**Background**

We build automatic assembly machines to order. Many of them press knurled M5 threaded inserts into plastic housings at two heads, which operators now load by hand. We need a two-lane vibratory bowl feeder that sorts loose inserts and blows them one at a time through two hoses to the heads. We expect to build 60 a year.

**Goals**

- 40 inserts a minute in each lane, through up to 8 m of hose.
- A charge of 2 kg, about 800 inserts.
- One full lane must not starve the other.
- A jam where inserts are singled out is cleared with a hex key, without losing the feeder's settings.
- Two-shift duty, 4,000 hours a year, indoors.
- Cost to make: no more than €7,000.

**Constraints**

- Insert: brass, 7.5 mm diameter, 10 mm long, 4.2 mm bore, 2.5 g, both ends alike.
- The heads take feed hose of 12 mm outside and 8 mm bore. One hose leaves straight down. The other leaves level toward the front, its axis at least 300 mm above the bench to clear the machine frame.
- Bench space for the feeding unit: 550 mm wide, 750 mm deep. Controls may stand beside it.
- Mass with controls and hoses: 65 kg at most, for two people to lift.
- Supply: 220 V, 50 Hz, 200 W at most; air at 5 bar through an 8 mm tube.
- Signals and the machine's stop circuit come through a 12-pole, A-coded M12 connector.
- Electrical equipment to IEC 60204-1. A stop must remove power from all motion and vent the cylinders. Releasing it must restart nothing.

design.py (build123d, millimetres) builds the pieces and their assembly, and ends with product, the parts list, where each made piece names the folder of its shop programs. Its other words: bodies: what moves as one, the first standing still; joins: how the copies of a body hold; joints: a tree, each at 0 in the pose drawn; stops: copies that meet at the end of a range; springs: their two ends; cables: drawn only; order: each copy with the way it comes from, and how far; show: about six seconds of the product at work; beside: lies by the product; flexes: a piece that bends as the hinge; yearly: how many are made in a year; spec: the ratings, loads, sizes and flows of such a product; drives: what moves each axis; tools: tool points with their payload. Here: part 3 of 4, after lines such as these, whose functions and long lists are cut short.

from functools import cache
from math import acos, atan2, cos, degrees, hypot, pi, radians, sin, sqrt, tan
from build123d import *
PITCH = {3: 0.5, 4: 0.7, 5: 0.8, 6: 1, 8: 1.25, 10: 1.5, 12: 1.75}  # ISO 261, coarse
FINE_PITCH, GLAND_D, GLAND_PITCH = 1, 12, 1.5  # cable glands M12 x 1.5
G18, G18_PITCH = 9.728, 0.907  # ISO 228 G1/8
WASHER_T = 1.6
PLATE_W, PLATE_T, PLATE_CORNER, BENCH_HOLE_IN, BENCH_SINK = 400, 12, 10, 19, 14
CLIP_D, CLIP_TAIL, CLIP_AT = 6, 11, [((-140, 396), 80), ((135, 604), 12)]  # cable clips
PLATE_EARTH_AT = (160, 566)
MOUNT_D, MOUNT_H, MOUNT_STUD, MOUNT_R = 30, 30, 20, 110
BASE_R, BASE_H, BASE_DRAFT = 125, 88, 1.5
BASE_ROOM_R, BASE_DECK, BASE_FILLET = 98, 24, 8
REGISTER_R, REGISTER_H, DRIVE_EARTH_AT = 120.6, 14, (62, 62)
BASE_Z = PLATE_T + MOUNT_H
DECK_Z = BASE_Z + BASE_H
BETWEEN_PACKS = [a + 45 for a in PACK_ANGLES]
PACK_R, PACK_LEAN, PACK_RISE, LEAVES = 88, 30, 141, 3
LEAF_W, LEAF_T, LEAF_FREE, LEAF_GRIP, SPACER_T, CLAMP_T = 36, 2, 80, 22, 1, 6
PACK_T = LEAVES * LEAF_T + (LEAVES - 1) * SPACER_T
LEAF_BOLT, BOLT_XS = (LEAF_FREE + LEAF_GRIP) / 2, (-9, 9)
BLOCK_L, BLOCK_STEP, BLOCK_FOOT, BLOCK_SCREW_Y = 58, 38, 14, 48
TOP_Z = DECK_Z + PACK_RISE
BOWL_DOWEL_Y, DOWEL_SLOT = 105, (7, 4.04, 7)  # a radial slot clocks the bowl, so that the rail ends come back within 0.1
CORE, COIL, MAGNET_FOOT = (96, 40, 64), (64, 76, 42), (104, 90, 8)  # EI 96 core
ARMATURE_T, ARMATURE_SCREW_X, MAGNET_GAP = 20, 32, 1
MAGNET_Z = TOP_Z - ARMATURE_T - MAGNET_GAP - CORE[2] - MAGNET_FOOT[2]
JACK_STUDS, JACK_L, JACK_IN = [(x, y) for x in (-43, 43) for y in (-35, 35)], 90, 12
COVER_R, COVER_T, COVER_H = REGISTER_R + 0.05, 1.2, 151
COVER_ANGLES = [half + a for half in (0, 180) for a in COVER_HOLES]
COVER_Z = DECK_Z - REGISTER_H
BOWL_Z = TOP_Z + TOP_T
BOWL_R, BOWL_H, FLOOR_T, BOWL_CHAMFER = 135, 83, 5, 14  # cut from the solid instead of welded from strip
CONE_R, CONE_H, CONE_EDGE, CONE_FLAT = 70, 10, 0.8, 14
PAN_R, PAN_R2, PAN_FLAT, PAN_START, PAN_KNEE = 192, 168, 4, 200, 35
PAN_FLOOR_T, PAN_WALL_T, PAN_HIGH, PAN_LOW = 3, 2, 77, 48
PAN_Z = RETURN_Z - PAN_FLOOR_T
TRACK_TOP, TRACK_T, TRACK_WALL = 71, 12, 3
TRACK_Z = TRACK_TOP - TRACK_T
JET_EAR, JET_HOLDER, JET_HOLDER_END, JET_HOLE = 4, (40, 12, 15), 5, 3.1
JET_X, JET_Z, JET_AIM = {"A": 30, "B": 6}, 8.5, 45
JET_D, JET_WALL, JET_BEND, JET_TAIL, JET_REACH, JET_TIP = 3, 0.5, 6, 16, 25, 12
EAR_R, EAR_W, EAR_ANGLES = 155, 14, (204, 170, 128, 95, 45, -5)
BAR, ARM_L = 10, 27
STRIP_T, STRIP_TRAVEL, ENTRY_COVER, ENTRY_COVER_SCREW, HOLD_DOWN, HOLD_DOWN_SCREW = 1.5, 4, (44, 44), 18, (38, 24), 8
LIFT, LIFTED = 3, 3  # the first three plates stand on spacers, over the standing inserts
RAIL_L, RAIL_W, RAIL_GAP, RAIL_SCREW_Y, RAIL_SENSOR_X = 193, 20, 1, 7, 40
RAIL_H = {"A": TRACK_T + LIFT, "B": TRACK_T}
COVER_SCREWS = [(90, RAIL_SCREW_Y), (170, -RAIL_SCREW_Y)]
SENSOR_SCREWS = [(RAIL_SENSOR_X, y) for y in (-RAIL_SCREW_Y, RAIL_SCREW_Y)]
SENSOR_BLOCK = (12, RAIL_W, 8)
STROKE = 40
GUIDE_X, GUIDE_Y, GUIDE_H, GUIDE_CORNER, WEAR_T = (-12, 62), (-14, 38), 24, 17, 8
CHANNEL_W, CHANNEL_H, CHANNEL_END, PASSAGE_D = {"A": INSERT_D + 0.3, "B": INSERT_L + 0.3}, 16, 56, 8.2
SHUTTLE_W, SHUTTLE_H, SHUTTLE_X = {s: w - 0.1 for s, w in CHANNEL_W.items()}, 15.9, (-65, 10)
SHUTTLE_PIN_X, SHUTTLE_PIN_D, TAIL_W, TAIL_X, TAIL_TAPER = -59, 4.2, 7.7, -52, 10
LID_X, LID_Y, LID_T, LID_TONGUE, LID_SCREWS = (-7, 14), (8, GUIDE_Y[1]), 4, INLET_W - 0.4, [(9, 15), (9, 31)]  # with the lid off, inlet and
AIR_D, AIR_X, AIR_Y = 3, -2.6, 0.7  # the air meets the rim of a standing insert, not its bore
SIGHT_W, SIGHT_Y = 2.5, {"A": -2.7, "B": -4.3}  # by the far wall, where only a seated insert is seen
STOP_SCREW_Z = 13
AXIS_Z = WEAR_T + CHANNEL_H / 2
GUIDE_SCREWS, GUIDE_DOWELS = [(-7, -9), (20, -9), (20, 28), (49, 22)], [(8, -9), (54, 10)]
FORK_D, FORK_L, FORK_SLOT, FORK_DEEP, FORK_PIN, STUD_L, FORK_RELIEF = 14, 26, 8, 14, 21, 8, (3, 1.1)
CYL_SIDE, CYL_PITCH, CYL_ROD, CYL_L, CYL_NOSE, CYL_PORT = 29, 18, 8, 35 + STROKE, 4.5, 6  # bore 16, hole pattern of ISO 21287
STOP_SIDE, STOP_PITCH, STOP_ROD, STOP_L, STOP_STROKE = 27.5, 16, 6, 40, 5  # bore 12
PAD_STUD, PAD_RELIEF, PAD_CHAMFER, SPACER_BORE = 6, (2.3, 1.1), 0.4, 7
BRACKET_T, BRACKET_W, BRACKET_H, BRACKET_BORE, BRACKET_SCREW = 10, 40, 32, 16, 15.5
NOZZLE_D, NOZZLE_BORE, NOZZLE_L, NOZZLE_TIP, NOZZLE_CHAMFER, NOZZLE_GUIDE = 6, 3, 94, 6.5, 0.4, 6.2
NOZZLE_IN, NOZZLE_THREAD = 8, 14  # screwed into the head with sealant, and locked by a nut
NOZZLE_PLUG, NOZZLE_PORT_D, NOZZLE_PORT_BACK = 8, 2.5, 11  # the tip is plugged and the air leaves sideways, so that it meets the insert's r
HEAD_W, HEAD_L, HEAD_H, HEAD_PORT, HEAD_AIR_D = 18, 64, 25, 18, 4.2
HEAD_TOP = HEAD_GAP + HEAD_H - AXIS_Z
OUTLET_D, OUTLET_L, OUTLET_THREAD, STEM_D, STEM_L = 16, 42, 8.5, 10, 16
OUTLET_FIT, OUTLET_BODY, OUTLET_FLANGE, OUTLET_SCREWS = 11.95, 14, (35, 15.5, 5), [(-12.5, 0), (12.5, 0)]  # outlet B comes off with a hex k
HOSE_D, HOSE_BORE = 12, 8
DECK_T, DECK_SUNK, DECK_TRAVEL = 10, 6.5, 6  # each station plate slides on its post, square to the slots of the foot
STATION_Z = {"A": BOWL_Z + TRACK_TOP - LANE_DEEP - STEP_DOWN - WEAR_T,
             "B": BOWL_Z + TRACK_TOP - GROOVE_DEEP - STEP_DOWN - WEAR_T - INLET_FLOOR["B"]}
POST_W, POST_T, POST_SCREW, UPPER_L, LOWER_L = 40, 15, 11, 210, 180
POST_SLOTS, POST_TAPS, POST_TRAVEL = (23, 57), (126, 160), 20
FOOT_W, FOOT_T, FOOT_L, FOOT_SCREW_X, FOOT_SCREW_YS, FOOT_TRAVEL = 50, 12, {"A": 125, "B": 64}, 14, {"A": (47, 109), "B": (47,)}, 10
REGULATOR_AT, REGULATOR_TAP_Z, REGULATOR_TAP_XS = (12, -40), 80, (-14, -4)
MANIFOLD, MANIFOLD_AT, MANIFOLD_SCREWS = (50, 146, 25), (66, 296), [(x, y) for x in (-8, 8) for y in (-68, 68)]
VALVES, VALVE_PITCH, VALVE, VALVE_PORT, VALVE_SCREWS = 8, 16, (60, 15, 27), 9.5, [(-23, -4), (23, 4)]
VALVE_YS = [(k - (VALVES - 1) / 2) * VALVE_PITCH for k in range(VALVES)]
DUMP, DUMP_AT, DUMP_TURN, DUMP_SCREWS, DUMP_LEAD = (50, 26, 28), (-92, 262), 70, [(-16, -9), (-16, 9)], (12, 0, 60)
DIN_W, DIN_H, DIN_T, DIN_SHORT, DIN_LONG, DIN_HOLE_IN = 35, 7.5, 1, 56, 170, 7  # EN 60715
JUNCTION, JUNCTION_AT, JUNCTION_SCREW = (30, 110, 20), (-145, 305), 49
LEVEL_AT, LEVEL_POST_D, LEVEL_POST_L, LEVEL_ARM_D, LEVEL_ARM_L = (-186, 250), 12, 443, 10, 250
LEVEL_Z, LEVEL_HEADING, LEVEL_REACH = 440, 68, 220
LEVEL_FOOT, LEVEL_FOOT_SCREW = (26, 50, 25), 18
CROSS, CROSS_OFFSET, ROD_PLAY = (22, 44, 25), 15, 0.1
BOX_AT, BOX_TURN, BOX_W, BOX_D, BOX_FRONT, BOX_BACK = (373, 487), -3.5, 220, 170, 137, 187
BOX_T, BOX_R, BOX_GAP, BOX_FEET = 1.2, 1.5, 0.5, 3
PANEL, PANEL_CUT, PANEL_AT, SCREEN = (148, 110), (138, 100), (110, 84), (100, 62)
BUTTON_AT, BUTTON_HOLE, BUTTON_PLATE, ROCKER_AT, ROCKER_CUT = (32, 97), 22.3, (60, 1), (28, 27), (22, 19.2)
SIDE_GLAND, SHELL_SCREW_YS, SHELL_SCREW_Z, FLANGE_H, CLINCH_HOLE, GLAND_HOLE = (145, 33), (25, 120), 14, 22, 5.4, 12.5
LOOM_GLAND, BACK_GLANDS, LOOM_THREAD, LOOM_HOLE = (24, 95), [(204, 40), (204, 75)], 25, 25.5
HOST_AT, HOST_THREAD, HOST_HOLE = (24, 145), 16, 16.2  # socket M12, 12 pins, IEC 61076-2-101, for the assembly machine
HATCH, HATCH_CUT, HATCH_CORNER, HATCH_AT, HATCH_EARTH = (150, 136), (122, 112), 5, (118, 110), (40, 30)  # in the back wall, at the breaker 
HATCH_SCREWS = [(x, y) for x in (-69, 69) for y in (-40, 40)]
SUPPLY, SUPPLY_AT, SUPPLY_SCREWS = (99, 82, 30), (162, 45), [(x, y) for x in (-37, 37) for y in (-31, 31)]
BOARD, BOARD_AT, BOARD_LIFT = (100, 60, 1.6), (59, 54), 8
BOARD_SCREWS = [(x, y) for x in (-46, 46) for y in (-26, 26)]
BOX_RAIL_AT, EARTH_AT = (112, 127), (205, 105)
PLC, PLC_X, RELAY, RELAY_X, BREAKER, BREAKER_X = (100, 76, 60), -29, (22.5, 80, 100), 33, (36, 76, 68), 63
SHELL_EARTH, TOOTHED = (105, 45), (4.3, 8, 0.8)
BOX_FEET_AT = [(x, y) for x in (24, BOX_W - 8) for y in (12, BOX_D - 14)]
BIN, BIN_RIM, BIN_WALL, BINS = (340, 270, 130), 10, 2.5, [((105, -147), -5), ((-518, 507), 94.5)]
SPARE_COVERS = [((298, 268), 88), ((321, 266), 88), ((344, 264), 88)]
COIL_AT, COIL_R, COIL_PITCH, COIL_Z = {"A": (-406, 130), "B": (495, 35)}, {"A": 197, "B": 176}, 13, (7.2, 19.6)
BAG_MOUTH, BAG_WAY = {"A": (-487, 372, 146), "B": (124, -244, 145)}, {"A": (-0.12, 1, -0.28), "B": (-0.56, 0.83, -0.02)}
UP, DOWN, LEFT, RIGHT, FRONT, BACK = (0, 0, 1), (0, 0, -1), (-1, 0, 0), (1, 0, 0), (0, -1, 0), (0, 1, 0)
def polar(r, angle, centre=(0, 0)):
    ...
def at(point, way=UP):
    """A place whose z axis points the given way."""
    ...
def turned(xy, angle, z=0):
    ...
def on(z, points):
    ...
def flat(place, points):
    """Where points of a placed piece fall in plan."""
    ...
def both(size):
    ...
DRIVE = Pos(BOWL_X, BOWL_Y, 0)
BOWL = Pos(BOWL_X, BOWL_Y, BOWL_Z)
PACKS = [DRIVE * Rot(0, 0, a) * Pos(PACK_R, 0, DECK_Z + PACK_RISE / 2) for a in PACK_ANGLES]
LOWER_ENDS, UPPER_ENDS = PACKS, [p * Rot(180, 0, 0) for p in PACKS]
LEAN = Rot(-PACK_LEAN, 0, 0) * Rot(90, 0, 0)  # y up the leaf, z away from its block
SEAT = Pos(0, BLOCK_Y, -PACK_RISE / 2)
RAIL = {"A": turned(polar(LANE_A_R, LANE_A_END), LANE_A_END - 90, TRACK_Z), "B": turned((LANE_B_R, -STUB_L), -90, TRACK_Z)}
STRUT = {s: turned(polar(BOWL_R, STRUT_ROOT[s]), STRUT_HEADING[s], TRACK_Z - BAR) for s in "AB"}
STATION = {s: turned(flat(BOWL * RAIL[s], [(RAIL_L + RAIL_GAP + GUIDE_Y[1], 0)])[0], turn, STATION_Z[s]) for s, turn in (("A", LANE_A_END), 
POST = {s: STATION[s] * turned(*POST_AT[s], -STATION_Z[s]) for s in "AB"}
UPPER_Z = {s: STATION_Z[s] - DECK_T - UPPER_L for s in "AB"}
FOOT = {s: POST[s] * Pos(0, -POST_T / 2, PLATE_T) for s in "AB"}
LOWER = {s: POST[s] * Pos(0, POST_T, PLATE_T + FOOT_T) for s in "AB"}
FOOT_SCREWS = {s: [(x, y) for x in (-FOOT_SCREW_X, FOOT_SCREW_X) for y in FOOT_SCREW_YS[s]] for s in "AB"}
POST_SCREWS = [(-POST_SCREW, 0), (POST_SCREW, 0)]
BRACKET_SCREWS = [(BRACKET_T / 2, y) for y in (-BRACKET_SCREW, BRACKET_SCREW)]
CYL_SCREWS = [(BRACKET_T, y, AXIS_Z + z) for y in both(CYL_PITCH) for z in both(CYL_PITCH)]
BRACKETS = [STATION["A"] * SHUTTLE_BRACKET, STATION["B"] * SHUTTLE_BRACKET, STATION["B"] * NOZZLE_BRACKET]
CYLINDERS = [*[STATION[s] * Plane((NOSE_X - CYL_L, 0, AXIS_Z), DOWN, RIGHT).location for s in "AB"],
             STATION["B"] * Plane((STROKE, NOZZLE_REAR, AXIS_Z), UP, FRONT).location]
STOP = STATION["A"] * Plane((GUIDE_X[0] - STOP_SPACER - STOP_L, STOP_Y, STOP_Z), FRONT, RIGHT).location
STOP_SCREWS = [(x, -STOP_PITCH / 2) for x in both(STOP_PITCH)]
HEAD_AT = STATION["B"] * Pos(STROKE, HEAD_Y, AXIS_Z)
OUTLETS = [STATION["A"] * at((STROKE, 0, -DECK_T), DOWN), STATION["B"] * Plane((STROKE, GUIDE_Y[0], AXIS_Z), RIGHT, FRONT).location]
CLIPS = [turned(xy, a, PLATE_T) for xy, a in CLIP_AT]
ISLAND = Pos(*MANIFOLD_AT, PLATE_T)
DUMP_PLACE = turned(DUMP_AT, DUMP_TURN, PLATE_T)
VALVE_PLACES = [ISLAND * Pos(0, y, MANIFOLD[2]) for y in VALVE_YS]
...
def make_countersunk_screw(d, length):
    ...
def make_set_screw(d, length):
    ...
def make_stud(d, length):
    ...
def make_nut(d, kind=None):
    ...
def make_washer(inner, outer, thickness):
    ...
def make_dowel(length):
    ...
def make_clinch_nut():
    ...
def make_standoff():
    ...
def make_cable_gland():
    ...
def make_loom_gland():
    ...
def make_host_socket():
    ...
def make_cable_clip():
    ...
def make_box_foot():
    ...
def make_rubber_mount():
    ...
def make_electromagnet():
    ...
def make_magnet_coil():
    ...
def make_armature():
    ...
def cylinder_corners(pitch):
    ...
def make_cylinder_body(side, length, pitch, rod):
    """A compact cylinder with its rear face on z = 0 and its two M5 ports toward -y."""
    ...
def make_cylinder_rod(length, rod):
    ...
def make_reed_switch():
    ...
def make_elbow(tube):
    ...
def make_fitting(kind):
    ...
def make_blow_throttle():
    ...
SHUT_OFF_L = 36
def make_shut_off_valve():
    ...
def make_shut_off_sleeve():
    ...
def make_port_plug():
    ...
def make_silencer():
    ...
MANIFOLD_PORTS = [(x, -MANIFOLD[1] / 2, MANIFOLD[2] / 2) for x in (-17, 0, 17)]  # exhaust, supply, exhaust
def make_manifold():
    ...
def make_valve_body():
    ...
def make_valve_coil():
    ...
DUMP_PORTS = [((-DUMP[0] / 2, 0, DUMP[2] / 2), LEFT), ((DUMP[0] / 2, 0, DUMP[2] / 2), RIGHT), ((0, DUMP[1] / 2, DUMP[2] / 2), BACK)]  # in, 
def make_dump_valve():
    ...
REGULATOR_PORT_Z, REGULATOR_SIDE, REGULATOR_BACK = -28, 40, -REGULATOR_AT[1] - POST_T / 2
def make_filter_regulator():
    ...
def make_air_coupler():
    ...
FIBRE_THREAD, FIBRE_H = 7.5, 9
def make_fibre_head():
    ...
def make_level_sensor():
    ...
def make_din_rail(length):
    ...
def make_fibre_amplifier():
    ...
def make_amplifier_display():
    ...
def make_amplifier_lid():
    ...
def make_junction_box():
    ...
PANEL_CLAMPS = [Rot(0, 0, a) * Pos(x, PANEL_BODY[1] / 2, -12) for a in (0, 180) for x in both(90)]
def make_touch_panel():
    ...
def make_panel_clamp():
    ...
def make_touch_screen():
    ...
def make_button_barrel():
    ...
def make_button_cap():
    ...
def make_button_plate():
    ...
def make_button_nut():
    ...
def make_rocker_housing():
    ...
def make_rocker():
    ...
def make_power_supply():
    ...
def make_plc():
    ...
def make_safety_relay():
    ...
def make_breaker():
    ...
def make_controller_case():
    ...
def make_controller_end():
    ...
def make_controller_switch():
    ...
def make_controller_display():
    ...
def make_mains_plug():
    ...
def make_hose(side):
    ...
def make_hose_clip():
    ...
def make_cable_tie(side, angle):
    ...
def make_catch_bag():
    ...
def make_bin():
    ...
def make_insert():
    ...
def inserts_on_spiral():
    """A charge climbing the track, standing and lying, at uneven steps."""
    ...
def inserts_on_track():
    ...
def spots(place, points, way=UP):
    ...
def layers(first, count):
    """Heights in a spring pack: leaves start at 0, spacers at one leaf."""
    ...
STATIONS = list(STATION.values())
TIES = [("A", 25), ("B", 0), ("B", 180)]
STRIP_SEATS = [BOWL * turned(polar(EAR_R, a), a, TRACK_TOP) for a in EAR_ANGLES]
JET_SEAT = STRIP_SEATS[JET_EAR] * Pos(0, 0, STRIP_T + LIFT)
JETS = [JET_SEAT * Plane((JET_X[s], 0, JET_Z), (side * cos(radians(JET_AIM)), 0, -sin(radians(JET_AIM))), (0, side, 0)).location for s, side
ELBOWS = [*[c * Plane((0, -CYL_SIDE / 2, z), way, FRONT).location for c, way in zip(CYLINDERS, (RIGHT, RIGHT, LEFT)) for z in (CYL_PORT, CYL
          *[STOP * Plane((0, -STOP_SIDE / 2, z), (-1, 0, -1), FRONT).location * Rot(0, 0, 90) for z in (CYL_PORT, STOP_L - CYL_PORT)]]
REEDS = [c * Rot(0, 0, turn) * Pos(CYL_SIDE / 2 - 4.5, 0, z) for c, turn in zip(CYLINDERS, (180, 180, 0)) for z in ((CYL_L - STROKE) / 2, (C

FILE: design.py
BLOW_PORTS = [STATION["A"] * Pos(STROKE + AIR_X, AIR_Y, WEAR_T + GUIDE_H), HEAD_AT * Pos(0, HEAD_PORT, HEAD_TOP)]
VALVE_PORTS = [v * Pos(x, 0, VALVE[2]) for v in VALVE_PLACES for x in both(2 * VALVE_PORT)]
THROTTLED, PLUGGED = (4, 10, 12, 14), (5, 11, 13, 15)  # the valves that blow use one outlet
DUMP_MOUTHS = [DUMP_PLACE * at(*p) for p in DUMP_PORTS]
FIBRES = [*[STATION[s] * Pos(0, SIGHT_Y[s], WEAR_T + GUIDE_H) for s in "AB"], *[BOWL * RAIL[s] * Pos(RAIL_SENSOR_X, 0, RAIL_H[s] + STRIP_T + SENSOR_BLOCK[2]) for s in "AB"]]
REGULATOR_PORTS = [REGULATOR * at((side * REGULATOR_SIDE / 2, 0, REGULATOR_PORT_Z), (side, 0, 0)) for side in (-1, 1)]
AIR_PORTS = [REGULATOR_PORTS[0] * Pos(0, 0, SHUT_OFF_L), REGULATOR_PORTS[1]]
SUPPLY_ELBOW = ISLAND * Plane(MANIFOLD_PORTS[1], UP, FRONT).location
GLANDS = [BOX * at((0, *SIDE_GLAND), LEFT), *[BOX * at((x, BOX_D, z), BACK) for x, z in BACK_GLANDS]]
PANEL_PLACE = BOX * SLOPE_PLANE * Pos(*PANEL_AT)
BUTTON, ROCKER = [BOX * Pos(x, 0, z) * Rot(90, 0, 0) for x, z in (BUTTON_AT, ROCKER_AT)]
SHELL_SCREWS = [BOX * at((x, y, SHELL_SCREW_Z), way) for x, way in ((0, LEFT), (BOX_W, RIGHT)) for y in SHELL_SCREW_YS]
BOARD_PLACE, SUPPLY_PLACE = BOX * Pos(*BOARD_AT, BOX_T + BOARD_LIFT), BOX * Pos(*SUPPLY_AT, BOX_T)
EARTH_STUDS = [BOX * Pos(*EARTH_AT, BOX_T), BOX * at((BOX_W - BOX_T, *SHELL_EARTH), LEFT), HATCH_PLACE * Pos(*HATCH_EARTH)]
LOOM_PLACE = BOX * at((LOOM_GLAND[0], BOX_D, LOOM_GLAND[1]), BACK)
HATCH_HOLES, HOST = spots(HATCH_PLACE, on(-BOX_T, HATCH_SCREWS), DOWN), BOX * at((HOST_AT[0], BOX_D - BOX_T, HOST_AT[1]), BACK)
EARTH_SCREWS = [DRIVE * Pos(*DRIVE_EARTH_AT, DECK_Z), Pos(*PLATE_EARTH_AT, PLATE_T)]
COUPLER, PLUG = at((-352, 527, 8), (-1, -1, 0)), turned((470, 770), 80)
SPIRAL_INSERTS, TRACK_INSERTS = inserts_on_spiral(), inserts_on_track()

if __name__ == "__main__":
    leaf, spacer, clamp, seat = make_leaf_spring(), make_leaf_spacer(), make_leaf_clamp(), make_spring_block()
    mount, sunk, jack, arm, cover, hold = make_rubber_mount(), make_countersunk_screw(8, 20), make_stud(8, JACK_L), make_track_arm(), make_rail_cover(), make_hold_down_plate()
    holder, fibre, lower, upper, wear = make_sensor_block(), make_fibre_head(), make_lower_post(), make_upper_post(), make_wear_plate()
    fork, bracket, outlet, clip, cross = make_rod_fork(), make_cylinder_bracket(), make_hose_outlet(), make_hose_clip(), make_cross_clamp()
    cylinder, rod, reed, elbow = make_cylinder_body(CYL_SIDE, CYL_L, CYL_PITCH, CYL_ROD), make_cylinder_rod(CYL_L, CYL_ROD), make_reed_switch(), make_elbow(4)
    valve, coil, blow, fitting, large = make_valve_body(), make_valve_coil(), make_fitting("M5"), make_fitting("G1/8"), make_fitting("G1/8 large")
    plug, silencer, din, amplifier, display, lid = make_port_plug(), make_silencer(), make_din_rail(DIN_SHORT), make_fibre_amplifier(), make_amplifier_display(), make_amplifier_lid()
    clinch, standoff, gland, foot, crate, bag, insert = make_clinch_nut(), make_standoff(), make_cable_gland(), make_box_foot(), make_bin(), make_catch_bag(), make_insert()
    throttle, p_clip, half, jet = make_blow_throttle(), make_cable_clip(), make_drive_cover(), make_jet_tube()
    washer, cap, button = make_washer(6.4, 12, WASHER_T), make_cap_screw, make_button_screw
    assembly = Compound(children=[
        Pos(0, 0, 0) * make_base_plate(),  # Base plate-1
        *[DRIVE * Pos(*polar(MOUNT_R, a), PLATE_T) * mount for a in BETWEEN_PACKS],  # Rubber mount
        *[DRIVE * at((*polar(MOUNT_R, a), 0), DOWN) * sunk for a in BETWEEN_PACKS],  # Mount screw, thread lock
        DRIVE * Pos(0, 0, BASE_Z) * make_drive_base(),  # Drive base-1
        *[end * SEAT * seat for end in LOWER_ENDS + UPPER_ENDS],  # Spring block
        *[DRIVE * Pos(*p, DECK_Z + BLOCK_FOOT) * cap(8, 25) for p in block_screws(1)],  # Lower block screw, thread lock
        *[DRIVE * at((*p, TOP_Z - BLOCK_FOOT), DOWN) * cap(8, 30) for p in block_screws(-1)],  # Upper block screw, thread lock
        *[p * LEAN * Pos(0, 0, z) * leaf for p in PACKS for z in layers(0, LEAVES)],  # Leaf spring
        *[end * LEAN * Pos(0, -LEAF_BOLT, z) * spacer for end in LOWER_ENDS + UPPER_ENDS for z in layers(LEAF_T, LEAVES - 1)],  # Leaf spacer
        *[end * LEAN * Pos(0, -LEAF_BOLT, PACK_T / 2) * clamp for end in LOWER_ENDS + UPPER_ENDS],  # Leaf clamp
        *[end * LEAN * Pos(x, -LEAF_BOLT, PACK_T / 2 + CLAMP_T) * cap(8, 30) for end in LOWER_ENDS + UPPER_ENDS for x in BOLT_XS],  # Spring bolt, thread lock
        *[DRIVE * Pos(*p, DECK_Z - JACK_IN + JACK_L) * jack for p in JACK_STUDS],  # Jack stud
        *[DRIVE * Pos(*p, z) * make_nut(8) for z in (DECK_Z, MAGNET_Z - NUT[8][1], MAGNET_Z + MAGNET_FOOT[2]) for p in JACK_STUDS],  # Jack nut
        DRIVE * Pos(0, 0, MAGNET_Z) * make_electromagnet(),  # Electromagnet-1
        DRIVE * Pos(0, 0, MAGNET_Z) * make_magnet_coil(),  # Magnet coil-1
        DRIVE * Pos(0, 0, TOP_Z) * make_armature(),  # Armature-1
        DRIVE * Pos(0, 0, TOP_Z) * make_top_plate(),  # Top plate-1
        *[DRIVE * Pos(x, 0, BOWL_Z - 8.5) * cap(8, 25) for x in both(2 * ARMATURE_SCREW_X)],  # Armature screw, thread lock
        BOWL * Pos(0, BOWL_DOWEL_Y, -10) * make_dowel(16),  # Bowl dowel-1
        *[DRIVE * turned((0, 0), a, COVER_Z) * half for a in (0, 180)],  # Drive cover
        *[DRIVE * at((*polar(COVER_R + COVER_T, a), COVER_Z + REGISTER_H / 2), (*polar(1, a), 0)) * button(4, 8) for a in COVER_ANGLES],  # Cover screw, thread lock
        BOWL * make_bowl(),  # Bowl-1
        BOWL * Pos(0, 0, FLOOR_T) * make_floor_cone(),  # Floor cone-1
        BOWL * Pos(0, 0, FLOOR_T + CONE_H) * make_washer(13, 24, 2.5),  # Bowl washer-1
        BOWL * Pos(0, 0, FLOOR_T + CONE_H + 2.5) * cap(12, 40),  # Bowl bolt, thread lock-1
        BOWL * Pos(0, 0, PAN_Z) * make_pan_floor(),  # Pan floor-1
        BOWL * Pos(0, 0, PAN_Z) * make_pan_wall(),  # Pan wall-1
        BOWL * turned(polar(BOWL_R, PAN_START), PAN_START, PAN_Z + PAN_FLOOR_T) * Rot(90, 0, 0) * make_pan_start(),  # Pan start-1
        BOWL * DEFLECTOR * Pos(0, PAN_FLOOR_T, 0) * Rot(90, 0, 0) * make_pan_deflector(),  # Pan deflector-1
        BOWL * WIPER_PLACE * make_wiper_blade(),  # Wiper blade-1
        *[BOWL * turned(polar(BOWL_R, a), a, TRACK_Z - BAR) * arm for a in EAR_ANGLES],  # Track arm
        BOWL * STRUT["A"] * make_rail_strut_a(),  # Rail strut A-1
        BOWL * STRUT["B"] * make_rail_strut_b(),  # Rail strut B-1
        BOWL * Pos(0, 0, TRACK_Z) * make_rim_track(),  # Rim track-1
        BOWL * LEDGE_PLACE * make_ledge_strip(),  # Ledge strip-1
        BOWL * Pos(0, 0, TRACK_TOP) * make_track_skirt(),  # Track skirt-1
        BOWL * RAIL["A"] * make_rail_a(),  # Rail A-1
        BOWL * RAIL["B"] * make_rail_b(),  # Rail B-1
        BOWL * Pos(0, 0, TRACK_TOP) * make_selector_plate(),  # Selector plate-1
        BOWL * Pos(0, 0, TRACK_TOP) * make_keeper_strip(),  # Keeper strip-1
        *[p * make_washer(4.3, 12, LIFT) for p in STRIP_SEATS[:LIFTED] + [JET_SEAT * Pos(0, 0, -LIFT)]],  # Plate spacer
        STRIP_SEATS[0] * Pos(0, 0, LIFT) * make_entry_cover(),  # Entry cover-1
        *[p * Pos(0, 0, LIFT) * hold for p in STRIP_SEATS[1:LIFTED]],  # Hold-down plate
        *[p * Pos(0, 0, LIFT + STRIP_T) * cap(4, 25) for p in STRIP_SEATS[:LIFTED]],  # Long track screw, thread lock
        *[STRIP_SEATS[k] * Pos(0, 0, z) * cap(4, 20) for k, z in ((LIFTED, STRIP_T), (-1, 0))],  # Track screw, thread lock
        JET_SEAT * make_jet_holder(),  # Jet holder-1
        JET_SEAT * Pos(0, 0, JET_HOLDER[2]) * cap(4, 40),  # Jet holder screw, thread lock-1
        *[p * jet for p in JETS],  # Jet tube
        *[JET_SEAT * Pos(x, 0, JET_Z + JET_D / 2 + 5) * make_set_screw(3, 5) for x in JET_X.values()],  # Jet set screw, thread lock
        *[p * cap(3, 16) for s in "AB" for p in spots(BOWL * RAIL[s], on(-BAR, strut_screws(s)), DOWN)],  # Strut screw, thread lock
        *[BOWL * RAIL[s] * Pos(0, 0, RAIL_H[s]) * cover for s in "AB"],  # Rail cover
        *[p * button(3, 6) for s in "AB" for p in spots(BOWL * RAIL[s], on(RAIL_H[s] + STRIP_T, COVER_SCREWS))],  # Rail cover screw, thread lock
        *[BOWL * RAIL[s] * Pos(RAIL_SENSOR_X, 0, RAIL_H[s] + STRIP_T) * holder for s in "AB"],  # Sensor block
        *[p * cap(3, 16) for s in "AB" for p in spots(BOWL * RAIL[s], on(RAIL_H[s] + STRIP_T + SENSOR_BLOCK[2], SENSOR_SCREWS))],  # Sensor block screw, thread lock
        *[p * fibre for p in FIBRES],  # Fibre sensor
        FOOT["A"] * make_long_post_foot(),  # Long post foot-1
        FOOT["B"] * make_short_post_foot(),  # Short post foot-1
        *[LOWER[s] * lower for s in "AB"],  # Lower post

        *[p * cap(6, 16) for s in "AB" for p in spots(LOWER[s], on(6.5 - FOOT_T, POST_SCREWS), DOWN)],  # Lower post screw
        *[p * washer for s in "AB" for p in spots(FOOT[s], on(FOOT_T, FOOT_SCREWS[s]))],  # Foot washer
        *[p * cap(6, 25) for s in "AB" for p in spots(FOOT[s], on(FOOT_T + WASHER_T, FOOT_SCREWS[s]))],  # Foot screw
        *[POST[s] * Pos(0, 0, UPPER_Z[s]) * upper for s in "AB"],  # Upper post
        *[LOWER[s] * at((0, -1.5 * POST_T, z), FRONT) * washer for s in "AB" for z in POST_TAPS],  # Post washer
        *[LOWER[s] * at((0, -1.5 * POST_T - WASHER_T, z), FRONT) * cap(6, 30) for s in "AB" for z in POST_TAPS],  # Post screw
        STATION["A"] * make_station_plate_a(),  # Station plate A-1
        STATION["B"] * make_station_plate_b(),  # Station plate B-1
        *[p * cap(6, 16) for s in "AB" for p in spots(POST[s], on(STATION_Z[s] - DECK_SUNK, POST_SCREWS))],  # Station screw
        *[s * Pos(*p, -WEAR_T) * make_dowel(24) for s in STATIONS for p in GUIDE_DOWELS],  # Guide dowel
        *[s * wear for s in STATIONS],  # Wear plate
        STATION["A"] * Pos(0, 0, WEAR_T) * make_guide_a(),  # Guide A-1
        STATION["B"] * Pos(0, 0, WEAR_T) * make_guide_b(),  # Guide B-1
        *[s * Pos(*p, WEAR_T + GUIDE_H - 4.5) * cap(4, 35) for s in STATIONS for p in GUIDE_SCREWS],  # Guide screw
        STATION["A"] * Pos(0, 0, WEAR_T + GUIDE_H) * make_inlet_lid_a(),  # Inlet lid A-1
        STATION["B"] * Pos(0, 0, WEAR_T + GUIDE_H) * make_inlet_lid_b(),  # Inlet lid B-1
        *[s * Pos(*p, WEAR_T + GUIDE_H + LID_T) * cap(4, 10) for s in STATIONS for p in LID_SCREWS],  # Lid screw
        STATION["A"] * Pos(0, 0, WEAR_T) * make_shuttle_a(),  # Shuttle A-1
        STATION["B"] * Pos(0, 0, WEAR_T) * make_shuttle_b(),  # Shuttle B-1
        *[s * at((SHUTTLE_X[1] + STROKE + 20, 0, WEAR_T + STOP_SCREW_Z), RIGHT) * make_set_screw(5, 20) for s in STATIONS],  # Stop screw
        *[s * at((GUIDE_X[1], 0, WEAR_T + STOP_SCREW_Z), RIGHT) * make_nut(5, "5 thin") for s in STATIONS],  # Stop nut
        *[b * bracket for b in BRACKETS],  # Cylinder bracket
        *[p * cap(4, 40) for b in BRACKETS for p in spots(b, on(BRACKET_H, BRACKET_SCREWS))],  # Bracket screw
        *[c * cylinder for c in CYLINDERS],  # Air cylinder
        *[c * rod for c in CYLINDERS],  # Piston rod
        *[p * cap(4, 16) for b in BRACKETS for p in spots(b, CYL_SCREWS, RIGHT)],  # Cylinder screw
        *[c * Pos(0, 0, CYL_L + CYL_NOSE) * fork for c in CYLINDERS[:2]],  # Rod fork
        *[s * at((SHUTTLE_PIN_X, -FORK_D / 2, AXIS_Z), BACK) * make_dowel(FORK_D) for s in STATIONS],  # Fork pin
        *[p * reed for p in REEDS],  # Reed switch
        *[p * elbow for p in ELBOWS],  # Flow control elbow
        STOP * Pos(0, 0, STOP_L) * make_stop_spacer(),  # Stop spacer-1
        STOP * make_cylinder_body(STOP_SIDE, STOP_L, STOP_PITCH, STOP_ROD),  # Stop cylinder-1
        STOP * make_cylinder_rod(STOP_L, STOP_ROD),  # Stop piston rod-1
        STOP * Pos(0, 0, STOP_L + CYL_NOSE) * make_stop_pad(),  # Stop pad-1
        *[p * cap(3, 60) for p in spots(STOP, on(0, STOP_SCREWS), DOWN)],  # Stop cylinder screw
        HEAD_AT * make_nozzle_head(),  # Nozzle head-1
        HEAD_AT * at((0, HEAD_L - STUD_L, 0), FRONT) * make_stud(4, 2 * STUD_L),  # Nozzle stud, thread lock-1
        HEAD_AT * at((0, 0, 0), FRONT) * make_nozzle(),  # Nozzle-1
        HEAD_AT * at((0, NOZZLE_IN - NOZZLE_L, 0), BACK) * make_dowel(NOZZLE_PLUG),  # Nozzle plug-1
        HEAD_AT * at((0, 0, 0), FRONT) * make_nut(NOZZLE_D, "6 thin"),  # Nozzle nut, thread lock-1
        *[p * blow for p in BLOW_PORTS],  # Blow fitting
        OUTLETS[0] * outlet,  # Hose outlet-1
        OUTLETS[1] * make_flanged_outlet(),  # Flanged outlet-1
        *[p * cap(4, 10) for p in spots(OUTLETS[1], on(OUTLET_FLANGE[2], OUTLET_SCREWS))],  # Outlet screw
        *[p * turned((0, 0), a, OUTLET_L - STEM_L / 2) * clip for p, a in zip(OUTLETS, (0, 90))],  # Hose clip
        ISLAND * make_manifold(),  # Valve manifold-1
        *[p * cap(4, 35) for p in spots(ISLAND, on(MANIFOLD[2], MANIFOLD_SCREWS))],  # Manifold screw
        *[p * valve for p in VALVE_PLACES],  # Solenoid valve
        *[p * coil for p in VALVE_PLACES],  # Valve coil
        *[p * cap(3, 35) for v in VALVE_PLACES for p in spots(v, on(VALVE[2], VALVE_SCREWS))],  # Valve screw
        *[p * fitting for k, p in enumerate(VALVE_PORTS) if k not in THROTTLED + PLUGGED],  # Valve fitting
        *[VALVE_PORTS[k] * throttle for k in THROTTLED],  # Blow throttle
        *[VALVE_PORTS[k] * plug for k in PLUGGED],  # Port plug
        *[p * silencer for p in spots(ISLAND, MANIFOLD_PORTS[::2], FRONT) + DUMP_MOUTHS[2:]],  # Silencer
        SUPPLY_ELBOW * make_elbow(8),  # Supply elbow-1
        DUMP_PLACE * make_dump_valve(),  # Dump valve-1
        *[p * large for p in DUMP_MOUTHS[:2]],  # Dump valve fitting
        *[p * cap(4, 40) for p in spots(DUMP_PLACE, on(DUMP[2], DUMP_SCREWS))],  # Dump valve screw
        REGULATOR * make_filter_regulator(),  # Filter regulator-1
        *[REGULATOR * at((x - REGULATOR_AT[0], REGULATOR_BACK - 2, 0), FRONT) * cap(4, 10) for x in REGULATOR_TAP_XS],  # Regulator screw
        REGULATOR_PORTS[0] * make_shut_off_valve(),  # Shut-off valve-1
        REGULATOR_PORTS[0] * make_shut_off_sleeve(),  # Shut-off sleeve-1
        *[p * large for p in AIR_PORTS],  # Regulator fitting
        COUPLER * make_air_coupler(),  # Air coupler-1
        *[p * din for p in SHORT_RAILS],  # Amplifier rail
        *[p * button(4, 8) for r in SHORT_RAILS for p in spots(r, on(DIN_T, rail_holes(DIN_SHORT)))],  # Amplifier rail screw
        *[p * amplifier for p in AMPLIFIERS],  # Fibre amplifier
        *[p * display for p in AMPLIFIERS],  # Amplifier display
        *[p * lid for p in AMPLIFIERS],  # Amplifier lid
        Pos(*JUNCTION_AT, PLATE_T) * make_junction_box(),  # Junction box-1
        *[Pos(*JUNCTION_AT, PLATE_T) * Pos(0, y, JUNCTION[2]) * cap(4, 30) for y in both(2 * JUNCTION_SCREW)],  # Junction screw
        *[p * p_clip for p in CLIPS],  # Cable clip
        *[p * Pos(0, CLIP_TAIL, 1.6) * button(4, 8) for p in CLIPS],  # Cable clip screw
        Pos(*LEVEL_AT, PLATE_T) * make_sensor_foot(),  # Sensor foot-1
        *[Pos(*LEVEL_AT, PLATE_T) * Pos(0, y, LEVEL_FOOT[2] - 5.5) * cap(5, 30) for y in both(2 * LEVEL_FOOT_SCREW)],  # Sensor foot screw
        Pos(*LEVEL_AT, PLATE_T) * make_sensor_post(),  # Sensor post-1
        *[p * cross for p in CROSSES],  # Cross clamp
        CROSSES[0] * at((LEVEL_REACH + 15, CROSS_OFFSET, 0), LEFT) * make_sensor_arm(),  # Sensor arm-1
        CROSSES[1] * make_level_sensor(),  # Level sensor-1
        Pos(*LEVEL_AT, PLATE_T) * at((-LEVEL_POST_D / 2 - 8, 0, LEVEL_FOOT[2] / 2), LEFT) * make_set_screw(5, 8),  # Sensor foot set screw-1
        *[p * at((0, y, 0), way) * cap(5, 12) for p in CROSSES for y, way in ((-LEVEL_POST_D / 2 - 12, FRONT), (CROSS_OFFSET + LEVEL_ARM_D / 2 + 12, BACK))],  # Clamp screw
        BOX * make_box_chassis(),  # Box chassis-1
        *[BOX * Pos(*p) * foot for p in BOX_FEET_AT],  # Box foot
        *[p * at((0, 0, -CHASSIS_X[0] - BOX_T), DOWN) * clinch for p in SHELL_SCREWS],  # Clinch nut
        *[p * at((0, 0, -2 * BOX_T), DOWN) * clinch for p in HATCH_HOLES],  # Hatch nut
        SUPPLY_PLACE * make_power_supply(),  # Power supply-1
        *[p * button(3, 4) for p in spots(SUPPLY_PLACE, on(-BOX_T, SUPPLY_SCREWS), DOWN)],  # Supply screw
        *[p * standoff for p in spots(BOARD_PLACE, on(-BOARD_LIFT, BOARD_SCREWS))],  # Standoff
        BOARD_PLACE * make_valve_board(),  # Valve board-1
        *[p * button(3, 5) for z, way in ((-BOARD_LIFT - BOX_T, DOWN), (BOARD[2], UP)) for p in spots(BOARD_PLACE, on(z, BOARD_SCREWS), way)],  # Board screw
        BOX_RAIL * make_din_rail(DIN_LONG),  # Box rail-1
        *[p * button(4, 8) for p in spots(BOX, on(0, flat(Pos(*BOX_RAIL_AT), rail_holes(DIN_LONG))), DOWN)],  # Box rail screw
        *[p * make_nut(4) for p in spots(BOX_RAIL, on(DIN_T, rail_holes(DIN_LONG)))],  # Box rail nut
        *[p * at((0, 0, -BOX_T), DOWN) * button(4, 10) for p in EARTH_STUDS],  # Earth stud
        *[p * make_washer(*TOOTHED) for p in EARTH_STUDS + EARTH_SCREWS],  # Toothed washer
        *[p * Pos(0, 0, TOOTHED[2]) * button(4, 8) for p in EARTH_SCREWS],  # Earth screw
        *[p * Pos(0, 0, TOOTHED[2]) * make_nut(4) for p in EARTH_STUDS],  # Earth stud nut
        BOX_RAIL * Pos(PLC_X, 0, DIN_H) * make_plc(),  # PLC-1
        BOX_RAIL * Pos(RELAY_X, 0, DIN_H) * make_safety_relay(),  # Safety relay-1
        BOX_RAIL * Pos(BREAKER_X, 0, DIN_H) * make_breaker(),  # Circuit breaker-1
        LOOM_PLACE * make_loom_gland(),  # Loom gland-1
        BOX * at((LOOM_GLAND[0], BOX_D - BOX_T, LOOM_GLAND[1]), FRONT) * make_nut(LOOM_THREAD, "25 gland"),  # Loom gland nut-1
        HOST * make_host_socket(),  # Host socket-1
        HOST * Pos(0, 0, BOX_T) * make_nut(HOST_THREAD, "16 socket"),  # Host socket nut-1
        *[p * gland for p in GLANDS + [DRIVE * Pos(0, 0, DECK_Z)]],  # Cable gland
        *[p * at((0, 0, -BOX_T), DOWN) * make_nut(12, "12 thin") for p in GLANDS],  # Gland nut
        BOX * make_box_shell(),  # Box shell-1
        *[p * button(4, 8) for p in SHELL_SCREWS],  # Shell screw
        HATCH_PLACE * Pos(0, 0, -BOX_T) * make_box_hatch(),  # Box hatch-1
        *[p * button(4, 8) for p in HATCH_HOLES],  # Hatch screw
        PANEL_PLACE * make_touch_panel(),  # Touch panel-1
        PANEL_PLACE * make_touch_screen(),  # Touch screen-1
        *[PANEL_PLACE * p * make_panel_clamp() for p in PANEL_CLAMPS],  # Panel clamp
        BUTTON * make_button_barrel(),  # Stop button barrel-1
        BUTTON * make_button_cap(),  # Stop button-1
        BUTTON * make_button_plate(),  # Stop button plate-1
        BUTTON * at((0, 0, -BOX_T), DOWN) * make_button_nut(),  # Stop button nut-1
        ROCKER * make_rocker_housing(),  # Mains switch-1
        ROCKER * make_rocker(),  # Mains switch rocker-1
        CONTROL * make_controller_case(),  # Vibration controller-1
        CONTROL * make_controller_end(),  # Controller end-1
        CONTROL * make_controller_switch(),  # Controller switch-1
        CONTROL * make_controller_display(),  # Controller display-1
        PLUG * make_mains_plug(),  # Mains plug-1
        Pos(0, 0, 0) * make_hose("A"),  # Feed hose A-1
        Pos(0, 0, 0) * make_hose("B"),  # Feed hose B-1
        turned(COIL_AT["A"], TIES[0][1]) * make_cable_tie(*TIES[0]),  # Left coil tie-1
        turned(COIL_AT["B"], TIES[1][1]) * make_cable_tie(*TIES[1]),  # Right coil tie-1
        turned(COIL_AT["B"], TIES[2][1]) * make_cable_tie(*TIES[2]),  # Middle coil tie-1
        *[Plane(BAG_MOUTH[s], Vector(BAG_WAY[s]).cross(Vector(UP)), BAG_WAY[s]).location * bag for s in "AB"],  # Catch bag
        *[turned(*place) * crate for place in BINS],  # Bin
        *[turned(*place) * cover for place in SPARE_COVERS],  # Spare rail cover
        *[BOWL * p * insert for p in SPIRAL_INSERTS + TRACK_INSERTS],  # Threaded insert
    ])


# ================================================================ product
def every(name, count, first=1):
    return [f"{name}-{k}" for k in range(first, first + count)]


def xyz(place, point=(0, 0, 0)):
    return [round(v, 2) for v in (place * Pos(*point)).position]


def heading(place, way=UP):
    return [round(b - a, 4) for a, b in zip(place.position, (place * Pos(*way)).position)]


def thread(male, d, start, way, length, pitch=None):
    return {"male": male, "d": d, "pitch": pitch or PITCH.get(d, G18_PITCH), "from": list(start), "to": [p + w * length for p, w in zip(start, way)]}


def made(name, material, finish, **more):
    return {name: {"folder": name.lower().replace(" ", "_").replace("-", "_"), "material": material, "finish": finish, **more}}


def unit(name, bought, material, finish, grams, threads=(), **more):
    return {name: {"bought": bought, "material": material, "finish": finish, "grams": grams, **({"threads": list(threads)} if threads else {}), **more}}


def cylinder_threads(side, length, pitch):
    return [*[thread(False, 4, (*p, z), way, 8) for p in cylinder_corners(pitch) for z, way in ((0, UP), (length, DOWN))],
            *[thread(False, 5, (0, -side / 2, z), BACK, 4.5) for z in (CYL_PORT, length - CYL_PORT)]]


def stud(d, length, pitch=None):
    return [thread(True, d, (0, 0, 0), DOWN, length, pitch)]


AL, SHEET_AL, STAINLESS, STEEL, SHEET, TOOL = "aluminium 6061-T6", "aluminium 5052-H32", "stainless steel 304", "mild steel S235", "steel DC01", "tool steel O1"
LINING, GREY, BLACK, HOSE = "#0a28b4 paint", "#8d9aa6 paint", "black plastic", "#c4cc86 plastic"
CYLINDER_16, CYLINDER_12 = "compact air cylinder 16 x 40, magnetic piston, inside thread M4", "compact air cylinder 12 x 5, inside thread M3"
MAGNET = "vibrator electromagnet EI 96 x 40, 220 V 50 Hz half wave, 150 VA, 400 N"
VALVE_52, AMPLIFIER_NAME = "pneumatic solenoid valve 5/2 for a manifold, G1/8, 24 V DC 3 W", "fibre optic sensor amplifier, 24 V DC 1 W, for 35 mm rail"
PANEL_NAME, BUTTON_NAME = "touch panel 4.3 inch, 24 V DC 4 W, RS-422", "emergency stop button 22 mm, red 40 mm mushroom head, latching, turn to release, 2 NC direct opening, with yellow plate 60 mm"
ROCKER_NAME, CONTROLLER_NAME = "illuminated snap-in mains rocker switch, 2-pole, 230 V 6 A", "variable frequency vibratory feeder controller, 220 V 1.5 A, fused, with enable input"
SHUT_OFF = "hand slide shut-off valve 3/2, G1/8, venting, 10 bar"
HOST_NAME = "panel socket M12, A-coded, 12 poles, 30 V 1.5 A, with its nut"
STOP_THREAD = thread(False, 5, (GUIDE_X[1], 0, STOP_SCREW_Z), LEFT, GUIDE_X[1] - CHANNEL_END)
STANDARD = {
    "ISO10642 M8x20": ["Mount screw, thread lock"], "ISO4762 M8x25": ["Lower block screw, thread lock", "Armature screw, thread lock"], "ISO4762 M8x30": ["Upper block screw, thread lock", "Spring bolt, thread lock"],
    "ROD M8x90": ["Jack stud"], "ISO4032 M8": ["Jack nut"], "ISO2338 4x16": ["Bowl dowel"], "ISO2338 4x24": ["Guide dowel"], "ISO2338 4x14": ["Fork pin"], "ISO2338 4x8": ["Nozzle plug"],
    "ISO7380 M4x8": ["Cover screw, thread lock", "Amplifier rail screw", "Box rail screw", "Shell screw", "Hatch screw", "Cable clip screw", "Earth screw"], "ISO7380 M4x10": ["Earth stud"], "ISO7380 M3x6": ["Rail cover screw, thread lock"], "ISO7380 M3x5": ["Board screw"], "ISO7380 M3x4": ["Supply screw"],
    "ISO7089 M12": ["Bowl washer"], "ISO4762 M12x40": ["Bowl bolt, thread lock"], "ISO4762 M4x20": ["Track screw, thread lock"], "ISO4762 M4x25": ["Long track screw, thread lock"], "ISO4762 M3x16": ["Strut screw, thread lock", "Sensor block screw, thread lock"],
    "ISO4762 M6x16": ["Lower post screw", "Station screw"], "ISO7089 M6": ["Foot washer", "Post washer"], "ISO4762 M6x25": ["Foot screw"], "ISO4762 M6x30": ["Post screw"],
    "ISO4762 M4x35": ["Guide screw", "Manifold screw"], "ISO4026 M5x20": ["Stop screw"], "ISO4035 M5": ["Stop nut"], "ISO4762 M4x40": ["Bracket screw", "Dump valve screw", "Jet holder screw, thread lock"],
    "ISO4026 M3x5": ["Jet set screw, thread lock"], "ISO4035 M6": ["Nozzle nut, thread lock"],
    "ISO4762 M4x16": ["Cylinder screw"], "ISO4762 M3x60": ["Stop cylinder screw"], "ROD M4x16": ["Nozzle stud, thread lock"], "ISO4762 M3x35": ["Valve screw"],
    "ISO4762 M4x10": ["Regulator screw", "Lid screw", "Outlet screw"], "ISO4762 M4x30": ["Junction screw"], "ISO4762 M5x30": ["Sensor foot screw"], "ISO4026 M5x8": ["Sensor foot set screw"],
    "ISO4762 M5x12": ["Clamp screw"], "FOOT 12x3": ["Box foot"], "CLINCH M4": ["Clinch nut", "Hatch nut"], "ISO4032 M4": ["Box rail nut", "Earth stud nut"],
    "GLAND M12": ["Cable gland"], "ISO4035 M12x1.5": ["Gland nut"]}
PIECES = [
    made("Base plate", AL, "aluminium"), made("Drive base", "cast iron", "black paint", threads=[thread(False, GLAND_D, (0, 0, BASE_H), DOWN, BASE_DECK, GLAND_PITCH), *[thread(False, 8, (*p, BASE_H), DOWN, JACK_IN + 1) for p in JACK_STUDS]]), made("Spring block", "steel C45", "blackened steel"),
    made("Leaf spring", "spring steel", "blackened steel"), made("Leaf spacer", STEEL, "zinc steel"), made("Leaf clamp", STEEL, "zinc steel"),
    made("Top plate", AL, "black anodised aluminium"), made("Drive cover", SHEET, "#e4e7e2 paint"),
    made("Bowl", AL, LINING), made("Floor cone", AL, LINING), made("Pan floor", SHEET_AL, LINING), made("Pan wall", SHEET_AL, "aluminium", inside=LINING),
    made("Pan start", SHEET_AL, LINING), made("Pan deflector", SHEET_AL, LINING), made("Wiper blade", AL, LINING), made("Track arm", AL, LINING), made("Rail strut A", AL, "aluminium"), made("Rail strut B", AL, "aluminium"),
    *[made(name, STAINLESS, "stainless steel") for name in ("Rim track", "Ledge strip", "Jet tube", "Track skirt", "Rail A", "Rail B", "Rail cover", "Selector plate", "Keeper strip", "Entry cover", "Hold-down plate")],
    *[made(name, "hardened shaft steel", "steel") for name in ("Sensor post", "Sensor arm")],
    {"Spare rail cover": made("Rail cover", STAINLESS, "stainless steel")["Rail cover"]},
    *[made(name, AL, "aluminium") for name in ("Sensor block", "Jet holder", "Inlet lid A", "Inlet lid B", "Long post foot", "Short post foot", "Lower post", "Upper post", "Station plate B", "Cylinder bracket", "Stop spacer", "Sensor foot", "Cross clamp")],
    made("Station plate A", AL, "aluminium", threads=[thread(False, 12, (STROKE, 0, 0), DOWN, DECK_T, FINE_PITCH)]),
    made("Guide A", "aluminium 7075-T6", "aluminium", threads=[STOP_THREAD]),
    made("Guide B", "aluminium 7075-T6", "aluminium", threads=[STOP_THREAD]),
    made("Nozzle head", AL, "aluminium", threads=[thread(False, NOZZLE_D, (0, 0, 0), BACK, NOZZLE_IN + 2), thread(False, 4, (0, HEAD_L, 0), FRONT, STUD_L + 1)]),
    made("Nozzle", STAINLESS, "stainless steel", threads=[thread(True, NOZZLE_D, (0, 0, -NOZZLE_IN), UP, NOZZLE_THREAD)]),
    made("Hose outlet", "stainless steel 303", "stainless steel", threads=stud(12, OUTLET_THREAD, FINE_PITCH)), made("Flanged outlet", "stainless steel 303", "stainless steel"),
    made("Rod fork", "stainless steel 303", "stainless steel", threads=stud(4, STUD_L)), made("Stop pad", "acetal (POM)", "white plastic", threads=stud(3, PAD_STUD)),
    *[made(name, TOOL, "steel") for name in ("Wear plate", "Shuttle A", "Shuttle B")],
    made("Box shell", SHEET, GREY), made("Box chassis", SHEET, GREY), made("Box hatch", SHEET, GREY), made("Valve board", "FR4", "green"),
    *[{name: {"bought": size}} for size, names in STANDARD.items() for name in names],
    unit("Rubber mount", "anti-vibration rubber mount, type B, 30 x 30, stud M8 x 20, tapped 10 deep, 400 N", "rubber on steel plates", "black rubber", 53, [thread(True, 8, (0, 0, MOUNT_H), UP, MOUNT_STUD), thread(False, 8, (0, 0, 0), UP, 10)]),
    unit("Electromagnet", MAGNET, "electrical steel", "dark grey paint", 2050), unit("Magnet coil", MAGNET, "copper in resin", BLACK, 520),
    unit("Armature", "laminated armature for an EI 96 x 40 vibrator electromagnet", "electrical steel", "dark grey paint", 580, [thread(False, 8, (x, 0, 0), DOWN, 14) for x in both(2 * ARMATURE_SCREW_X)]),
    unit("Air cylinder", CYLINDER_16, "aluminium", "aluminium", 120, cylinder_threads(CYL_SIDE, CYL_L, CYL_PITCH)),
    unit("Piston rod", CYLINDER_16, "stainless steel", "stainless steel", 26, [thread(False, 4, (0, 0, CYL_L + CYL_NOSE), DOWN, 10)]),
    unit("Stop cylinder", CYLINDER_12, "aluminium", "aluminium", 60, cylinder_threads(STOP_SIDE, STOP_L, STOP_PITCH)),
    unit("Stop piston rod", CYLINDER_12, "stainless steel", "stainless steel", 7, [thread(False, 3, (0, 0, STOP_L + CYL_NOSE), DOWN, 8)]),
    unit("Reed switch", "reed limit switch for a cylinder's groove, 24 V, with its clamp", "pa6", BLACK, 2),
    unit("Flow control elbow", "one-way flow control elbow M5, 4 mm tube, swivelling, 10 bar", "brass", "nickel", 6, stud(5, 4)),
    unit("Blow fitting", "push-in pneumatic fitting M5, 4 mm tube, straight, 10 bar", "brass", "brass", 5, stud(5, 4)),
    unit("Valve fitting", "push-in pneumatic fitting G1/8, 4 mm tube, straight, 10 bar", "brass", "nickel", 13, stud(G18, 6)),
    *[unit(name, "push-in pneumatic fitting G1/8, 8 mm tube, straight, 10 bar", "brass", "nickel", 16, stud(G18, 6)) for name in ("Regulator fitting", "Dump valve fitting")],
    unit("Dump valve", "soft-start and dump solenoid valve 3/2, G1/8, 24 V DC 3 W, vents at rest", "aluminium", "dark grey paint", 170,
         [thread(False, G18, mouth, [-v for v in way], 8) for mouth, way in DUMP_PORTS]),
    unit("Supply elbow", "push-in elbow G1/8, 8 mm tube, swivelling, 10 bar", "brass", "grey plastic", 15, stud(G18, 6)),
    unit("Blow throttle", "needle throttle valve G1/8, 4 mm tube, straight, with lock nut, 10 bar", "brass", "nickel", 22, stud(G18, 6)),
    unit("Shut-off valve", SHUT_OFF, "brass", "nickel", 26, [*stud(G18, 6), thread(False, G18, (0, 0, SHUT_OFF_L), DOWN, 8)]), unit("Shut-off sleeve", SHUT_OFF, "aluminium", "black anodised aluminium", 8),
    unit("Plate spacer", "spacer washer 4.3 x 12 x 3", "stainless steel", "stainless steel", 2.3), unit("Cable clip", "P-clip for 6 mm cable, 10 wide", "pa66", BLACK, 0.7),
    unit("Port plug", "screw plug G1/8", "brass", "brass", 8, stud(G18, 6)), unit("Silencer", "sintered bronze exhaust silencer G1/8", "brass", "brass", 9, stud(G18, 6)),
    unit("Valve manifold", "manifold for eight 5/2 valves, G1/8", "aluminium", "aluminium", 430,
         [*[thread(False, G18, p, BACK, 8) for p in MANIFOLD_PORTS], *[thread(False, 3, (x, y + dy, MANIFOLD[2]), DOWN, 10) for x, dy in VALVE_SCREWS for y in VALVE_YS]]),
    unit("Solenoid valve", VALVE_52, "aluminium", "aluminium", 52, [thread(False, G18, (x, 0, VALVE[2]), DOWN, 8) for x in both(2 * VALVE_PORT)]), unit("Valve coil", VALVE_52, "pa6 over copper", BLACK, 50),
    unit("Filter regulator", "air filter regulator G1/8 with gauge and bracket, 0.5 to 8 bar", "zinc", "dark grey paint", 330,
         [thread(False, G18, (side * REGULATOR_SIDE / 2, 0, REGULATOR_PORT_Z), (-side, 0, 0), 8) for side in (-1, 1)]),
    unit("Air coupler", "quick coupler plug for 8 mm air tube", "steel", "blackened steel", 30),
    unit("Fibre sensor", "reflective fibre optic sensor head M4, high-flex multi-core fibre, least bend radius 2 mm", "brass", "nickel", 2, stud(4, FIBRE_THREAD)),
    unit("Level sensor", "diffuse photoelectric sensor, 12 mm barrel, 24 V DC", "brass", "nickel", 25),
    unit("Fibre amplifier", AMPLIFIER_NAME, "pc", "dark grey plastic", 22), unit("Amplifier display", AMPLIFIER_NAME, "pc", "#a01c38 plastic", 1), unit("Amplifier lid", AMPLIFIER_NAME, "pc", "#dfe4e8 plastic", 1),
    unit("Amplifier rail", "top hat rail EN 60715 35 x 7.5, 56 long", "steel", "zinc steel", 19), unit("Box rail", "top hat rail EN 60715 35 x 7.5, 170 long", "steel", "zinc steel", 58),
    unit("Junction box", "sensor junction box, 12 sockets M8, 24 V", "pa6", BLACK, 110),
    unit("Hose clip", "worm drive hose clip 10 to 16 mm", "stainless steel", "stainless steel", 11),
    *[unit(f"Feed hose {s}", "polyurethane feed hose 12 x 8", "TPU", HOSE, grams, tube=HOSE_D) for s, grams in (("A", 770), ("B", 690))],
    *[unit(f"{name} coil tie", "cable tie 200 x 4", "pa6", finish, 1) for name, finish in (("Left", "white plastic"), ("Right", BLACK), ("Middle", BLACK))],
    unit("Catch bag", "polyethylene bag 200 x 250", "LDPE", "clear", 8, prop=True), unit("Bin", "stacking bin 340 x 270 x 130", "PP", "#0b20c0 plastic", 560, prop=True),
    unit("Threaded insert", "threaded insert M5, 7.5 x 10, the part that is fed", "brass", "nickel", 2.5, prop=True),
    unit("Standoff", "hexagon standoff M3 x 8, tapped through", "brass", "brass", 1.3, [thread(False, 3, (0, 0, 0), UP, BOARD_LIFT)]),
    unit("Toothed washer", "toothed lock washer DIN 6798 A, M4", "spring steel", "zinc steel", 0.2),
    unit("Loom gland", "cable gland M25 x 1.5 with a seal for eleven 3 mm leads", "pa6", BLACK, 15, stud(LOOM_THREAD, 9, GLAND_PITCH)),
    unit("Loom gland nut", "lock nut for a gland, M25 x 1.5", "pa6", BLACK, 3, [thread(False, LOOM_THREAD, (0, 0, 0), UP, 6, GLAND_PITCH)]),
    unit("Power supply", "enclosed power supply 24 V 50 W, 2.2 A, 99 x 82 x 30", "aluminium", "aluminium", 230, [thread(False, 3, (*p, 0), UP, 3) for p in SUPPLY_SCREWS]),
    unit("PLC", "PLC, 24 V DC 5 W, 16 inputs, 12 transistor outputs, for 35 mm rail", "abs", "#d5d6cf plastic", 300),
    unit("Circuit breaker", "residual current circuit breaker with overcurrent trip (RCBO), 2-pole C2, 30 mA type A, 230 V, for 35 mm rail", "pa6", "white plastic", 220),
    unit("Safety relay", "safety relay 24 V DC 2 W, two stop channels, monitored reset, 3 NO 230 V 6 A and 1 NC, for 35 mm rail", "pa66", "yellow plastic", 190),
    unit("Host socket", HOST_NAME, "brass", "nickel", 21, [thread(True, HOST_THREAD, (0, 0, 0), UP, 10, GLAND_PITCH)]),
    unit("Host socket nut", HOST_NAME, "brass", "nickel", 2.8, [thread(False, HOST_THREAD, (0, 0, 0), UP, 3, GLAND_PITCH)]),
    unit("Panel clamp", "screw clamp clip of the touch panel", "steel", "zinc steel", 5),
    unit("Touch panel", PANEL_NAME, "abs", "#262b33 plastic", 240), unit("Touch screen", PANEL_NAME, "glass", "#c9cfc8 plastic", 20),
    unit("Stop button barrel", BUTTON_NAME, "pa66", "grey plastic", 31, [thread(True, 22, (0, 0, -1), DOWN, 13, 1.5)]), unit("Stop button", BUTTON_NAME, "pc", "#d0141c plastic", 14),
    unit("Stop button plate", BUTTON_NAME, "pa66", "yellow plastic", 3),
    unit("Stop button nut", "panel nut M22 x 1.5", "pa66", "grey plastic", 3, [thread(False, 22, (0, 0, 0), UP, 5, 1.5)]),
    unit("Mains switch", ROCKER_NAME, "pa66", BLACK, 5.2), unit("Mains switch rocker", ROCKER_NAME, "pc", "#f0452a plastic", 1.8),
    unit("Vibration controller", CONTROLLER_NAME, "aluminium", "aluminium", 560), unit("Controller end", CONTROLLER_NAME, "abs", BLACK, 60), unit("Controller display", CONTROLLER_NAME, "pc", "#e03c28 plastic", 2),
    unit("Controller switch", CONTROLLER_NAME, "pc", "#8c1c2c plastic", 1),
    unit("Mains plug", "mains plug with earth, 250 V 10 A", "pvc", BLACK, 40)]


# ---------------------------------------------------------------- order of assembly
def put(names, way=UP, travel=80):
    return {"put": [names] if isinstance(names, str) else list(names), "from": [round(v, 4) for v in way], "travel": travel}


def each(name, places, way=UP, travel=50, first=1):
    """One step a copy, each along its own axis."""
    return [put(f"{name}-{k}", heading(p, way), travel) for k, p in enumerate(places, first)]


def group(name, steps, way=UP, travel=200):
    return [{"group": name, "steps": steps}, put(f"@{name}", way, travel)]

def pack_steps(k):
    way, steps = heading(PACKS[k] * LEAN), []
    for n in range(LEAVES):
        steps.append(put(f"Leaf spring-{k * LEAVES + n + 1}", way, 25))
        if n < LEAVES - 1:
            steps.append(put([f"Leaf spacer-{2 * k + n + 1}", f"Leaf spacer-{2 * (k + len(PACKS)) + LEAVES - 1 - n}"], way, 25))
    return [*steps, put(f"Leaf clamp-{k + 1}", way, 25), put(every("Spring bolt, thread lock", 2, 2 * k + 1), way, 35)]


def cylinder_steps(k):
    """A cylinder with its fittings, switches and bracket, built on the bench."""
    out = heading(BRACKETS[k], RIGHT)
    return [put([f"Air cylinder-{k + 1}", f"Piston rod-{k + 1}"]), put(every("Reed switch", 2, 2 * k + 1), UP, 20), *each("Flow control elbow", ELBOWS[2 * k:2 * k + 2], UP, 20, 2 * k + 1),
            put(f"Cylinder bracket-{k + 1}", out, 30), put(every("Cylinder screw", 4, 4 * k + 1), out, 30)]


def station_steps(k, side):
    place, n = STATION[side], k + 1
    along, across = heading(place, RIGHT), heading(place, FRONT)
    slide = [*cylinder_steps(k), put(f"Rod fork-{n}", along, 30), put(f"Shuttle {side}-1", along, 30), put(f"Fork pin-{n}", across, 30)]  # the fork's stud takes thread lock
    body = [put(f"Guide {side}-1"), put(f"Stop screw-{n}", along, 30), put(f"Stop nut-{n}", along, 30), put(f"Fibre sensor-{n}", UP, 20)]
    if side == "A":
        back = heading(place, LEFT)
        stop = [put(["Stop cylinder-1", "Stop piston rod-1"]), put("Stop pad-1", along, 20), put("Stop spacer-1", along, 40), put(every("Flow control elbow", 2, 7), UP, 20)]
        body += [put("Blow fitting-1", UP, 20), *group("queue stop", stop, back, 40), put(every("Stop cylinder screw", 2), back, 70)]
    steps = [put(f"Upper post-{n}"), put(f"Station plate {side}-1", UP, 30), put(every("Station screw", 2, 2 * k + 1), UP, 30), put(every("Guide dowel", 2, 2 * k + 1), UP, 30), put(f"Wear plate-{n}", UP, 30),
             *group(f"shuttle {side}", slide, UP, 50), put(every("Bracket screw", 2, 2 * k + 1), UP, 50), *group(f"guide {side}", body, UP, 50), put(every("Guide screw", 4, 4 * k + 1), UP, 50),
             put(f"Inlet lid {side}-1", UP, 30), put(every("Lid screw", 2, 2 * k + 1), UP, 20), put(("Hose outlet-1", "Flanged outlet-1")[k], heading(OUTLETS[k]), 30)]
    if side == "B":
        head = [*cylinder_steps(2), put("Nozzle stud, thread lock-1", FRONT, 20), put("Nozzle head-1", FRONT, 20),
                *group("tube", [put("Nozzle-1"), put("Nozzle plug-1", FRONT, 20), put("Nozzle nut, thread lock-1", BACK, 20)], FRONT, 20), put("Blow fitting-2", UP, 20)]
        steps += [put(every("Outlet screw", 2), heading(OUTLETS[k]), 30), *group("nozzle", head, BACK, 60), put(every("Bracket screw", 2, 5), UP, 50)]
    face = heading(POST[side], FRONT)
    stand = [put(f"Lower post-{n}"), put(f"{('Long', 'Short')[k]} post foot-1", DOWN, 30), put(every("Lower post screw", 2, 2 * k + 1), DOWN, 30)]
    return [*group(f"stand {side}", stand, UP, 40), *[put(every(name, len(FOOT_SCREWS[side]), 4 * k + 1), UP, 40) for name in ("Foot washer", "Foot screw")],
            *group(f"station {side}", steps, UP, 300), put(every("Post washer", 2, 2 * k + 1), face, 20), put(every("Post screw", 2, 2 * k + 1), face, 40)]


TRACK_SCREWS = [*every("Long track screw, thread lock", LIFTED), *every("Track screw, thread lock", 2), "Jet holder screw, thread lock-1"]
JET_STEPS = [put("Jet holder-1"), *each("Jet tube", JETS, UP, 30), put(every("Jet set screw, thread lock", 2), UP, 20)]
RADIAL = [Rot(0, 0, a) for a in COVER_ANGLES]
TOP_STEPS = [put("Top plate-1"), put("Bowl dowel-1", UP, 20), put(every("Spring block", 4, 5), DOWN, 40), put(every("Upper block screw, thread lock", 8), DOWN, 40),
             put("Armature-1", DOWN, 30), put(every("Armature screw, thread lock", 2), UP, 40)]
